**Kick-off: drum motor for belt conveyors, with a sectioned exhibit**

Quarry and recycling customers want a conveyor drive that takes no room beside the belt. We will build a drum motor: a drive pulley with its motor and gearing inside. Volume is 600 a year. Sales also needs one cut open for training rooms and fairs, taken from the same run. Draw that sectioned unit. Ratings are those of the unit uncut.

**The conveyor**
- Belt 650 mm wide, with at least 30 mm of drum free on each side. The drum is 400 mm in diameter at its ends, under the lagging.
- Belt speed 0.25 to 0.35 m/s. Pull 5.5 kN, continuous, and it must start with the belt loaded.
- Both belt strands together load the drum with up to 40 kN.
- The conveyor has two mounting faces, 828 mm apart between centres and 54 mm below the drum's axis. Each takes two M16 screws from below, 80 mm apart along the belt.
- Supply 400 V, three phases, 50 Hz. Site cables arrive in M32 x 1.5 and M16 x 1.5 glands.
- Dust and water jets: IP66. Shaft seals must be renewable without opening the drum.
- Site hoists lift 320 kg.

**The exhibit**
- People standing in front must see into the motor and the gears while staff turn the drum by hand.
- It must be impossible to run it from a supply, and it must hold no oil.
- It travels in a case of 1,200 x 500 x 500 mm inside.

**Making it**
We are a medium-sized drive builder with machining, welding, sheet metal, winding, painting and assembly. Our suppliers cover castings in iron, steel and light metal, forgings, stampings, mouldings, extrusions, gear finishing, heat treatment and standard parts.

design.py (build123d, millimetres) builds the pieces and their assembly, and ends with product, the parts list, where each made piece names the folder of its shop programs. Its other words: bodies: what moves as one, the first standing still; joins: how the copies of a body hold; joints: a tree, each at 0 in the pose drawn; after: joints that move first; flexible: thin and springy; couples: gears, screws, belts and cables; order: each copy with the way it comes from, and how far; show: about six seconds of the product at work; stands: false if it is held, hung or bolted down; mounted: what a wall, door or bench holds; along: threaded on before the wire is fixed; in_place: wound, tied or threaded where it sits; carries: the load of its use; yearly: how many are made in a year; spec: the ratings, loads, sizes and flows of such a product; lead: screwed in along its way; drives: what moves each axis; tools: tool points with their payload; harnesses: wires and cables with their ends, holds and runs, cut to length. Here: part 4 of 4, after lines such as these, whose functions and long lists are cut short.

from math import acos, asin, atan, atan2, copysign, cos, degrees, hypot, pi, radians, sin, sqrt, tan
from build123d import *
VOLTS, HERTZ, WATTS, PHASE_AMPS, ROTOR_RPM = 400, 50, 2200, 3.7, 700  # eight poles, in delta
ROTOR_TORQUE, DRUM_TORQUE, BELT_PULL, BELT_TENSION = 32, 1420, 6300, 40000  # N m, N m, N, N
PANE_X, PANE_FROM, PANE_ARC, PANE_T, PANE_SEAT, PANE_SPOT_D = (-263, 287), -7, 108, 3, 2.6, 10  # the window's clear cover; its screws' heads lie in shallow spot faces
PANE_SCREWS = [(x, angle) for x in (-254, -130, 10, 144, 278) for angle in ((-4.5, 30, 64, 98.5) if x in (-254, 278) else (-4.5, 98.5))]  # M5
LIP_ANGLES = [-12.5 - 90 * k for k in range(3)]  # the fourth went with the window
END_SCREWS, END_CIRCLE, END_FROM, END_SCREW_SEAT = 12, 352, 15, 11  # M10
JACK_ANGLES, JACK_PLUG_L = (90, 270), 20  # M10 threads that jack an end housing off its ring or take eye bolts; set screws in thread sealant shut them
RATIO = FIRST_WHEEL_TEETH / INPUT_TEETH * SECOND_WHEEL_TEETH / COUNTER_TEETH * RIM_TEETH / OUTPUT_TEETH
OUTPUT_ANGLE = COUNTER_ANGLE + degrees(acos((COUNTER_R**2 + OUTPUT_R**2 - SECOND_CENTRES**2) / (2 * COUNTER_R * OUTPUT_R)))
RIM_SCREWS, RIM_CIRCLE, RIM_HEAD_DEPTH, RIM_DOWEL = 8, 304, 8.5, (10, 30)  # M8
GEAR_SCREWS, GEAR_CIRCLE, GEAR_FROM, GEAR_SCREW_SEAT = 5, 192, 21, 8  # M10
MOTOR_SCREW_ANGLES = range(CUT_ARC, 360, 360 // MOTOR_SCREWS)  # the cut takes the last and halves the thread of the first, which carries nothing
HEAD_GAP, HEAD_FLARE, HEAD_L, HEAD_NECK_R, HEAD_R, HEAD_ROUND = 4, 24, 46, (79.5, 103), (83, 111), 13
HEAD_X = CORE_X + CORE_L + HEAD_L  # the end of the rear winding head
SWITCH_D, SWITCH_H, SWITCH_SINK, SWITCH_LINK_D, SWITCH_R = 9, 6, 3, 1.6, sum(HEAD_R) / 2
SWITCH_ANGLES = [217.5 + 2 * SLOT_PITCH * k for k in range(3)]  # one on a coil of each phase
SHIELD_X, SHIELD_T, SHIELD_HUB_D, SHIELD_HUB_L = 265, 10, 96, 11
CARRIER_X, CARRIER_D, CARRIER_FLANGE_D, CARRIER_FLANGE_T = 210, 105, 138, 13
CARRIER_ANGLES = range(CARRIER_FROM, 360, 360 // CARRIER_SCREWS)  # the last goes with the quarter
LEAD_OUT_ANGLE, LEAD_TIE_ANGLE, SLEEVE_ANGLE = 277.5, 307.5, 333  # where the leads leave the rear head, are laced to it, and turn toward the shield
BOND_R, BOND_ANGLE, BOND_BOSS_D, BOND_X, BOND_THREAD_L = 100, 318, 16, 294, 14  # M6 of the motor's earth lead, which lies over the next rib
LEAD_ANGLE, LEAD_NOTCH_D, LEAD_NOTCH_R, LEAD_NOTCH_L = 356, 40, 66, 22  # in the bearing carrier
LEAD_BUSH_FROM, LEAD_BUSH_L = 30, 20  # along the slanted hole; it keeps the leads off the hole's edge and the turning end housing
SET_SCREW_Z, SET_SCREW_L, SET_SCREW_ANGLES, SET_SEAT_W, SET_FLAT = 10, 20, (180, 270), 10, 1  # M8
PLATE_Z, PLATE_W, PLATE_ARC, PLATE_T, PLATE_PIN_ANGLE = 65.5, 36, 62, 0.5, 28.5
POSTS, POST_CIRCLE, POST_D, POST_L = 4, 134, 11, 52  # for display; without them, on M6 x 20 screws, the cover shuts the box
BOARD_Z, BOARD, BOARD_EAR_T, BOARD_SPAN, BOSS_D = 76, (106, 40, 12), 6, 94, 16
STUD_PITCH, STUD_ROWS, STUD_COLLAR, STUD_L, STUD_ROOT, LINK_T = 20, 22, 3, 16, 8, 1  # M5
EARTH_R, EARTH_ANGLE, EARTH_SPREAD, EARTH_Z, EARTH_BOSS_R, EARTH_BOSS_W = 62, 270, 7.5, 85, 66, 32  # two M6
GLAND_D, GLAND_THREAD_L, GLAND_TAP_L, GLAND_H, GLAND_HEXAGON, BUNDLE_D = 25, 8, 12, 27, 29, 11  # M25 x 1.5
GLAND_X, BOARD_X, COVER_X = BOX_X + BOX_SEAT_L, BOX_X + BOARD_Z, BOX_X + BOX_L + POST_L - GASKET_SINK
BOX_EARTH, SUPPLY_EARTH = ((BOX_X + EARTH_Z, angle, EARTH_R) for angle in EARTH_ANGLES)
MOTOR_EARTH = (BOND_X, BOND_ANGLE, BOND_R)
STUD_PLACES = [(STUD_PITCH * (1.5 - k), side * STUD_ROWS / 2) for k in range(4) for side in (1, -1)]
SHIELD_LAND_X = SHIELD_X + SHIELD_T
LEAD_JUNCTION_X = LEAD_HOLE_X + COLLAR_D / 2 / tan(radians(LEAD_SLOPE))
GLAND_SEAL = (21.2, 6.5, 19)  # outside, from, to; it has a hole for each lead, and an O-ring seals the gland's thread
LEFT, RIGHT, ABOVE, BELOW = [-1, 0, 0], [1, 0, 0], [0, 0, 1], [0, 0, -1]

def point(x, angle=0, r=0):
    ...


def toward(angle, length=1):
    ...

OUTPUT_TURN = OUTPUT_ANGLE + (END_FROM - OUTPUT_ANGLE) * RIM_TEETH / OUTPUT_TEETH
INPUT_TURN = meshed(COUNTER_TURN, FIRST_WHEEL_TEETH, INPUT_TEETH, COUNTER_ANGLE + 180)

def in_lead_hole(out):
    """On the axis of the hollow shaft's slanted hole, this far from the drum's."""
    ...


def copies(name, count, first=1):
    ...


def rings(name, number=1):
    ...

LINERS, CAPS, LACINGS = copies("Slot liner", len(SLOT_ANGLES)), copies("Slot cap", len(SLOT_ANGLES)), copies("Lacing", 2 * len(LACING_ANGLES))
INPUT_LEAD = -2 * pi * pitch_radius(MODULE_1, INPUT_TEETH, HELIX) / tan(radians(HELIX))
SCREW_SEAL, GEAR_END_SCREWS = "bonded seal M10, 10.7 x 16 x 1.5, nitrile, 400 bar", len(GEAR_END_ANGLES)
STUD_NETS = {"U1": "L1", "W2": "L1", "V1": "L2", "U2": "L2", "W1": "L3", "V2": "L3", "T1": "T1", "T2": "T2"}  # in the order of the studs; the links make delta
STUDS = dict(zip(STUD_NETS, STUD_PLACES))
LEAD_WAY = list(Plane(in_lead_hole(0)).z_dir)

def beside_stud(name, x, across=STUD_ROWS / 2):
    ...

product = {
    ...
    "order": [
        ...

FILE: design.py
        {"put": ["Shaft circlip 40-1"], "from": toward(OUTPUT_ANGLE), "travel": 120},  # it is threaded on as its shaft comes in, and then sprung into the groove
        {"group": "output shaft", "steps": [
            {"put": ["Output shaft-1"]},
            {"put": ["Pinion spacer-1"], "from": RIGHT, "travel": 190},
            {"put": rings("Output bearing"), "from": RIGHT, "travel": 180},
            {"put": ["Shaft circlip 50-1"], "from": RIGHT, "travel": 160},
            {"put": ["Second wheel key-1"], "from": toward(OUTPUT_TURN), "travel": 40}]},
        {"put": ["@output shaft"], "from": LEFT, "travel": 230},  # a forked block on the needle pad backs the warm wheel
        {"put": ["Bore circlip 90-2"], "from": LEFT, "travel": 80},
        {"group": "carrier", "steps": [
            {"put": ["Bearing carrier-1"]},
            {"put": ["Wave washer-1"], "from": LEFT, "travel": 40},
            {"put": rings("Rotor bearing", 2), "from": LEFT, "travel": 40},
            {"put": ["Bore circlip 80-2"], "from": LEFT, "travel": 20}]},
        {"group": "rotor shaft", "steps": [
            {"put": ["Rotor shaft-1"]},
            {"put": ["Input pinion-1"], "from": LEFT, "travel": 60},  # it swells the front seat, so the seats are ground after this
            {"put": ["Pinion screw-1"], "from": toward(INPUT_TURN), "travel": 30}]},
        {"group": "rotor", "steps": [
            {"put": ["Rotor core-1"]},
            {"put": ["Rotor cage-1"], "from": RIGHT, "travel": 250},
            {"put": ["@rotor shaft"], "from": LEFT, "travel": 320},
            {"put": ["@carrier"], "from": RIGHT, "travel": 70},  # a sleeve through its bore presses on the inner ring; the stator's bore passes over it
            {"put": ["Shaft circlip 40-3"], "from": RIGHT, "travel": 50},
            {"put": ["Motor flange-1"], "from": LEFT, "travel": 100},
            {"put": rings("Rotor bearing"), "from": LEFT, "travel": 80},
            {"put": ["Bore circlip 80-1", "Shaft circlip 40-2"], "from": LEFT, "travel": 70}]},
        {"put": ["@rotor"], "from": RIGHT, "travel": 80, "lead": INPUT_LEAD, "at": point(0)},  # the pinion screws into mesh
        {"put": copies("Gearbox dowel", 2), "from": RIGHT, "travel": 40},
        {"put": copies("Gearbox screw", GEAR_SCREWS), "from": RIGHT, "travel": 60},
        {"group": "stator", "steps": [
            {"put": ["Stator core-1"]},
            {"put": LINERS, "from": RIGHT, "travel": 200},
            {"put": CAPS, "from": RIGHT, "travel": 200},  # the inserter draws them in behind the coils, in the same stroke
            {"put": ["Stator winding-1"], "in_place": "wound"},
            {"put": ["Thermal switch-1"], "from": RIGHT, "travel": 20},
            {"put": LACINGS, "in_place": "tied"},
            {"put": ["Motor housing-1"], "from": RIGHT, "travel": 310}]},  # warmed to 80 C, it slides on with 0.2 of play
        {"put": ["@stator"], "from": RIGHT, "travel": 380},
        *[{"put": [f"Motor screw-{n}"], "path": [[-25.3, 0, 0], toward(angle, 80)]} for n, angle in enumerate(MOTOR_SCREW_ANGLES, 1)],
        {"group": "shield", "steps": [
            {"put": ["Rear shield-1"]},
            {"put": ["Lead bush-1"], "from": LEAD_WAY, "travel": 120}]},
        {"put": ["@shield"], "from": RIGHT, "travel": 70},
        {"put": copies("Carrier screw", len(CARRIER_ANGLES)), "from": RIGHT, "travel": 60},  # a guide stud in one thread lines the carrier up
        {"put": copies("Shield bolt", len(MOTOR_SCREW_ANGLES)), "from": RIGHT, "travel": 40},
        {"put": ["Earth washer-2"], "from": RIGHT, "travel": 30},
        {"put": ["Earth screw-2"], "from": RIGHT, "travel": 30},
        {"put": ["Gland body-1", "Gland seal-1"], "from": RIGHT, "travel": 20},
        {"group": "motor end", "steps": [
            {"put": ["Motor end housing-1"]},
            {"put": rings("Main bearing", 2), "from": LEFT, "travel": 50},
            {"put": ["Snap ring-2"], "from": LEFT, "travel": 20},
            {"put": ["Rim O-ring-2", "Spigot O-ring-1"], "from": LEFT, "travel": 50}]},
        {"group": "shell", "steps": [
            {"put": ["Shell-1"]},
            *[{"put": [copy], "path": [toward(angle, -60), [-600, 0, 0]]} for copy, angle in zip(copies("Oil lip", len(LIP_ANGLES)), LIP_ANGLES)],
            {"put": ["Open end ring-1"], "from": LEFT, "travel": 80},
            {"put": ["End ring-1"], "from": RIGHT, "travel": 80},
            {"put": ["Lagging-1"], "in_place": "wound"},  # one sheet, wrapped on and cold-bonded
            {"put": ["@motor end"], "from": RIGHT, "travel": 80},
            {"put": copies("End screw", END_SCREWS, GEAR_END_SCREWS + 1), "from": RIGHT, "travel": 60}]},
        # The shell stands on its motor end, and the drive is lowered into it on an eye bolt in the stub shaft; a pilot tube over the leads guides the hollow shaft into its bearing.
        {"put": ["@shell"], "from": RIGHT, "travel": 880},
        {"group": "gear end", "steps": [
            {"put": ["Gear end housing-1"]},
            {"put": rings("Main bearing"), "from": RIGHT, "travel": 50},
            {"put": ["Snap ring-1"], "from": RIGHT, "travel": 20},
            {"put": ["Rim O-ring-1"], "from": RIGHT, "travel": 50},
            {"put": copies("Rim dowel", 2), "from": RIGHT, "travel": 30},
            {"put": ["Geared rim-1"], "from": RIGHT, "travel": 30},
            {"put": copies("Rim screw", RIM_SCREWS), "from": RIGHT, "travel": 70}]},
        {"put": ["@gear end"], "from": LEFT, "travel": 190},
        {"put": [*copies("Bonded seal ring", GEAR_END_SCREWS), *copies("Bonded seal lip", GEAR_END_SCREWS)], "from": LEFT, "travel": 40},
        {"put": copies("End screw", GEAR_END_SCREWS), "from": LEFT, "travel": 60},
        *[{"put": [copy], "from": side, "travel": 160} for n, side in ((1, LEFT), (2, RIGHT))
          for copy in (f"Sleeve O-ring-{n}", f"Seal sleeve-{n}", f"Shaft seal-{n}", f"Shaft seal-{n + 2}", f"Shaft circlip 60-{n}")],
        *[{"put": copies("Blanking screw", len(JACK_ANGLES), 1 + k * len(JACK_ANGLES)), "from": side, "travel": 40} for k, side in enumerate((LEFT, RIGHT))],
        {"put": copies("Oil plug ring", 2), "from": RIGHT, "travel": 30},
        {"put": ["Oil plug-1", "Drain plug-1"], "from": RIGHT, "travel": 30},
        {"put": ["Box O-ring-1"], "from": RIGHT, "travel": 50},
        {"put": ["Terminal box-1"], "from": RIGHT, "travel": 70},
        *[{"put": [copy], "from": toward(angle), "travel": 30} for copy, angle in zip(copies("Set screw", 2), SET_SCREW_ANGLES)],
        {"put": ["Terminal board-1", *copies("Terminal stud", len(STUD_PLACES))], "from": RIGHT, "travel": 50},
        {"put": [*copies("Board screw", 2), "Earth washer-1", "Earth washer-3"], "from": RIGHT, "travel": 60},
        {"put": [*copies("Terminal link", 3), "Earth screw-1", "Earth screw-3"], "from": RIGHT, "travel": 50},
        {"put": copies("Terminal washer", len(STUD_PLACES)), "from": RIGHT, "travel": 30},
        {"put": copies("Terminal lock washer", len(STUD_PLACES)), "from": RIGHT, "travel": 30},
        {"put": copies("Terminal nut", len(STUD_PLACES)), "from": RIGHT, "travel": 30},
        {"put": ["Power entry seal-1", "Signal entry seal-1"], "from": toward(90), "travel": 20},
        {"put": ["Power entry plug-1", "Signal entry plug-1"], "from": toward(90), "travel": 30},
        {"put": ["Rating plate-1"], "from": ABOVE, "travel": 20},
        *[{"put": [copy], "from": toward(angle), "travel": 20} for copy, angle in zip(copies("Plate pin", 2), (-PLATE_PIN_ANGLE, PLATE_PIN_ANGLE))],
        {"group": "cover", "steps": [
            {"put": ["Terminal cover-1"]},
            {"put": ["Cover gasket-1"], "from": LEFT, "travel": 10}]},
        {"put": copies("Cover post", POSTS), "from": RIGHT, "travel": 10},
        {"put": ["@cover"], "from": RIGHT, "travel": 10},
        {"put": copies("Cover screw", POSTS), "from": RIGHT, "travel": 90},
        {"put": copies("Bracket", 2), "from": BELOW, "travel": 80},
        {"put": copies("Keeper plate", 2), "from": ABOVE, "travel": 20},
        {"put": copies("Keeper washer", 4), "from": ABOVE, "travel": 20},
        {"put": copies("Keeper bolt", 4), "from": ABOVE, "travel": 30},
        {"put": ["Window cover-1"], "from": toward(PANE_FROM + PANE_ARC / 2), "travel": 60},
        *[{"put": [copy], "from": toward(angle), "travel": 30} for copy, (_, angle) in zip(copies("Window screw", len(PANE_SCREWS)), PANE_SCREWS)],
    ],

    # Supply, of the uncut unit only: 400 V, three phases, 50 Hz, 6.3 A, from the conveyor's isolator, fuses, stop circuit, contactor and overload relay, through the M32 entry to U1, V1, W1 and the box's lower earth screw.
    # Motor: six leads of 3.7 A from those studs and W2, U2, V2, through the gland and the hollow shaft to the rear winding head.
    # Thermal switches: 230 V, 0.5 A of the contactor's coil, through the M16 entry to T1 and T2, and on in the same sleeve.
    # Earth: a lead from the box's upper earth screw, in the same sleeve, to a screw of its own on the rear shield.
    # The lines end at the board. On the exhibit both entry plugs are set in high-strength locking compound, and its plate forbids connection.
    "harnesses": [{
        "name": "Motor leads",
        "after": "@shield",
        "ends": {
            "winding": {"on": "Stator winding-1", "by": "lead", "at": point(HEAD_X, LEAD_OUT_ANGLE, sum(HEAD_R) / 2), "out": [0.6, *toward(LEAD_OUT_ANGLE + 90)[1:]], "row": toward(LEAD_OUT_ANGLE), "pitch": 3.1},
            "switch": {"on": "Thermal switch-1", "by": "lead", "at": point(HEAD_X + SWITCH_H - SWITCH_SINK, SWITCH_ANGLES[-1], SWITCH_R), "out": RIGHT, "row": toward(SWITCH_ANGLES[-1]), "pitch": 2.5},
            "PE": {"on": "Earth screw-1", "by": "ring M6", "at": point(*BOX_EARTH), "out": toward(EARTH_ANGLE + 120), "row": RIGHT, "after": "Earth screw-1"},
            "frame": {"on": "Earth screw-2", "by": "ring M6", "at": point(*MOTOR_EARTH), "out": toward(BOND_ANGLE + 110), "row": RIGHT, "after": "Earth screw-2"},
            **{name: {"on": f"Terminal stud-{n}", "by": "ring M5", "at": beside_stud(name, BOARD_X + BOARD[2] + STUD_COLLAR), "out": [0, -copysign(1, side), 0], "row": RIGHT, "after": "Board screw-1"}
               for n, (name, (_, side)) in enumerate(STUDS.items(), 1)},
        },
        "holds": {
            "head": {"by": "tape", "on": "Stator winding-1", "at": point(HEAD_X + BUNDLE_D / 2, LEAD_TIE_ANGLE, sum(HEAD_R) / 2), "along": toward(LEAD_TIE_ANGLE + 90)},
            "shield": {"at": point(SHIELD_LAND_X + 8, LEAD_ANGLE, 57), "along": [1, *toward(LEAD_ANGLE, -0.9)[1:]]},
            "bush": {"by": "Lead bush-1", "at": list(in_lead_hole(LEAD_BUSH_FROM + LEAD_BUSH_L / 2).position), "along": LEAD_WAY},
            "gland": {"by": "Gland seal-1", "at": point(GLAND_X + sum(GLAND_SEAL[1:]) / 2), "along": RIGHT, "after": "Gland body-1"},
            "fan": {"at": point(GLAND_X + GLAND_H + 3), "along": RIGHT},
        },
        "runs": [
            ["winding", 54, "head"],
            ["switch", 115, point(HEAD_X + 14, LEAD_OUT_ANGLE, sum(HEAD_R) / 2), "head"],
            ["frame", 70, "shield"],
            {"via": ["head", 118, point(HEAD_X + 12, SLEEVE_ANGLE, sum(HEAD_R) / 2), point(SHIELD_X - CARRIER_FLANGE_T, LEAD_ANGLE, 77), "shield"], "cover": "grey sleeve"},
            {"via": ["shield", 27.7, "bush", 205, point(LEAD_JUNCTION_X + 20), "gland"], "cover": "grey sleeve"},
            {"via": ["gland", 17.3, "fan"], "cover": "grey sleeve"},
            ["fan", 75, "PE"],
            *[["fan", 80 if abs(height) > STUD_PITCH else 65, beside_stud(name, BOARD_X - 6, 22), beside_stud(name, BOARD_X + 5, 33), name] for name, (height, _) in STUDS.items()],
        ],
        "wires": [
            *[[STUD_NETS[name], f"winding.{n}", f"{name}.1", f"1.5 mm2 {dict(U='brown', V='black', W='grey')[name[0]]} silicone 600 V", PHASE_AMPS] for n, name in enumerate(list(STUDS)[:6], 1)],
            *[[name, f"switch.{n}", f"{name}.1", "0.5 mm2 white silicone 600 V", 0.5] for n, name in enumerate(list(STUDS)[6:], 1)],
            ["PE", "frame.1", "PE.1", "1.5 mm2 green-yellow silicone 600 V"],
        ],
    }],
    "show": [{"move": {"drum": 20}, "seconds": 2}, {"move": {"drum": 360}, "seconds": 4, "steady": True}],
    "spec": {
        "size": [1055, 418, 420],
        "grams": 274000,
        "volts": VOLTS,
        "watts": WATTS,  # at the rotor shaft
        "work": [{"drive": "rotor", "by": "motor", "out": "drum", "travel": round(360 / RATIO, 2), "newtons": 1000 * DRUM_TORQUE, "rated": 1000 * ROTOR_TORQUE}],  # N mm
        "loads": [{"joint": "drum", "newton_metres": DRUM_TORQUE}],
        "mates": [["Bracket-1", "M16"], ["Bracket-2", "M16"], ["Terminal box-1", "M32x1.5"], ["Terminal box-1", "M16x1.5"], ["Motor end housing-1", "M20x1.5"],
                  ["Rotor shaft-1", "shaft seat 6208"], ["Motor flange-1", "housing seat 6208"], ["Countershaft-1", "shaft seat 6206"], ["Gear housing-1", "housing seat 6206"],
                  ["First wheel-1", "keyed hub 35"], ["Second wheel-1", "keyed hub 40"]],
    },
}
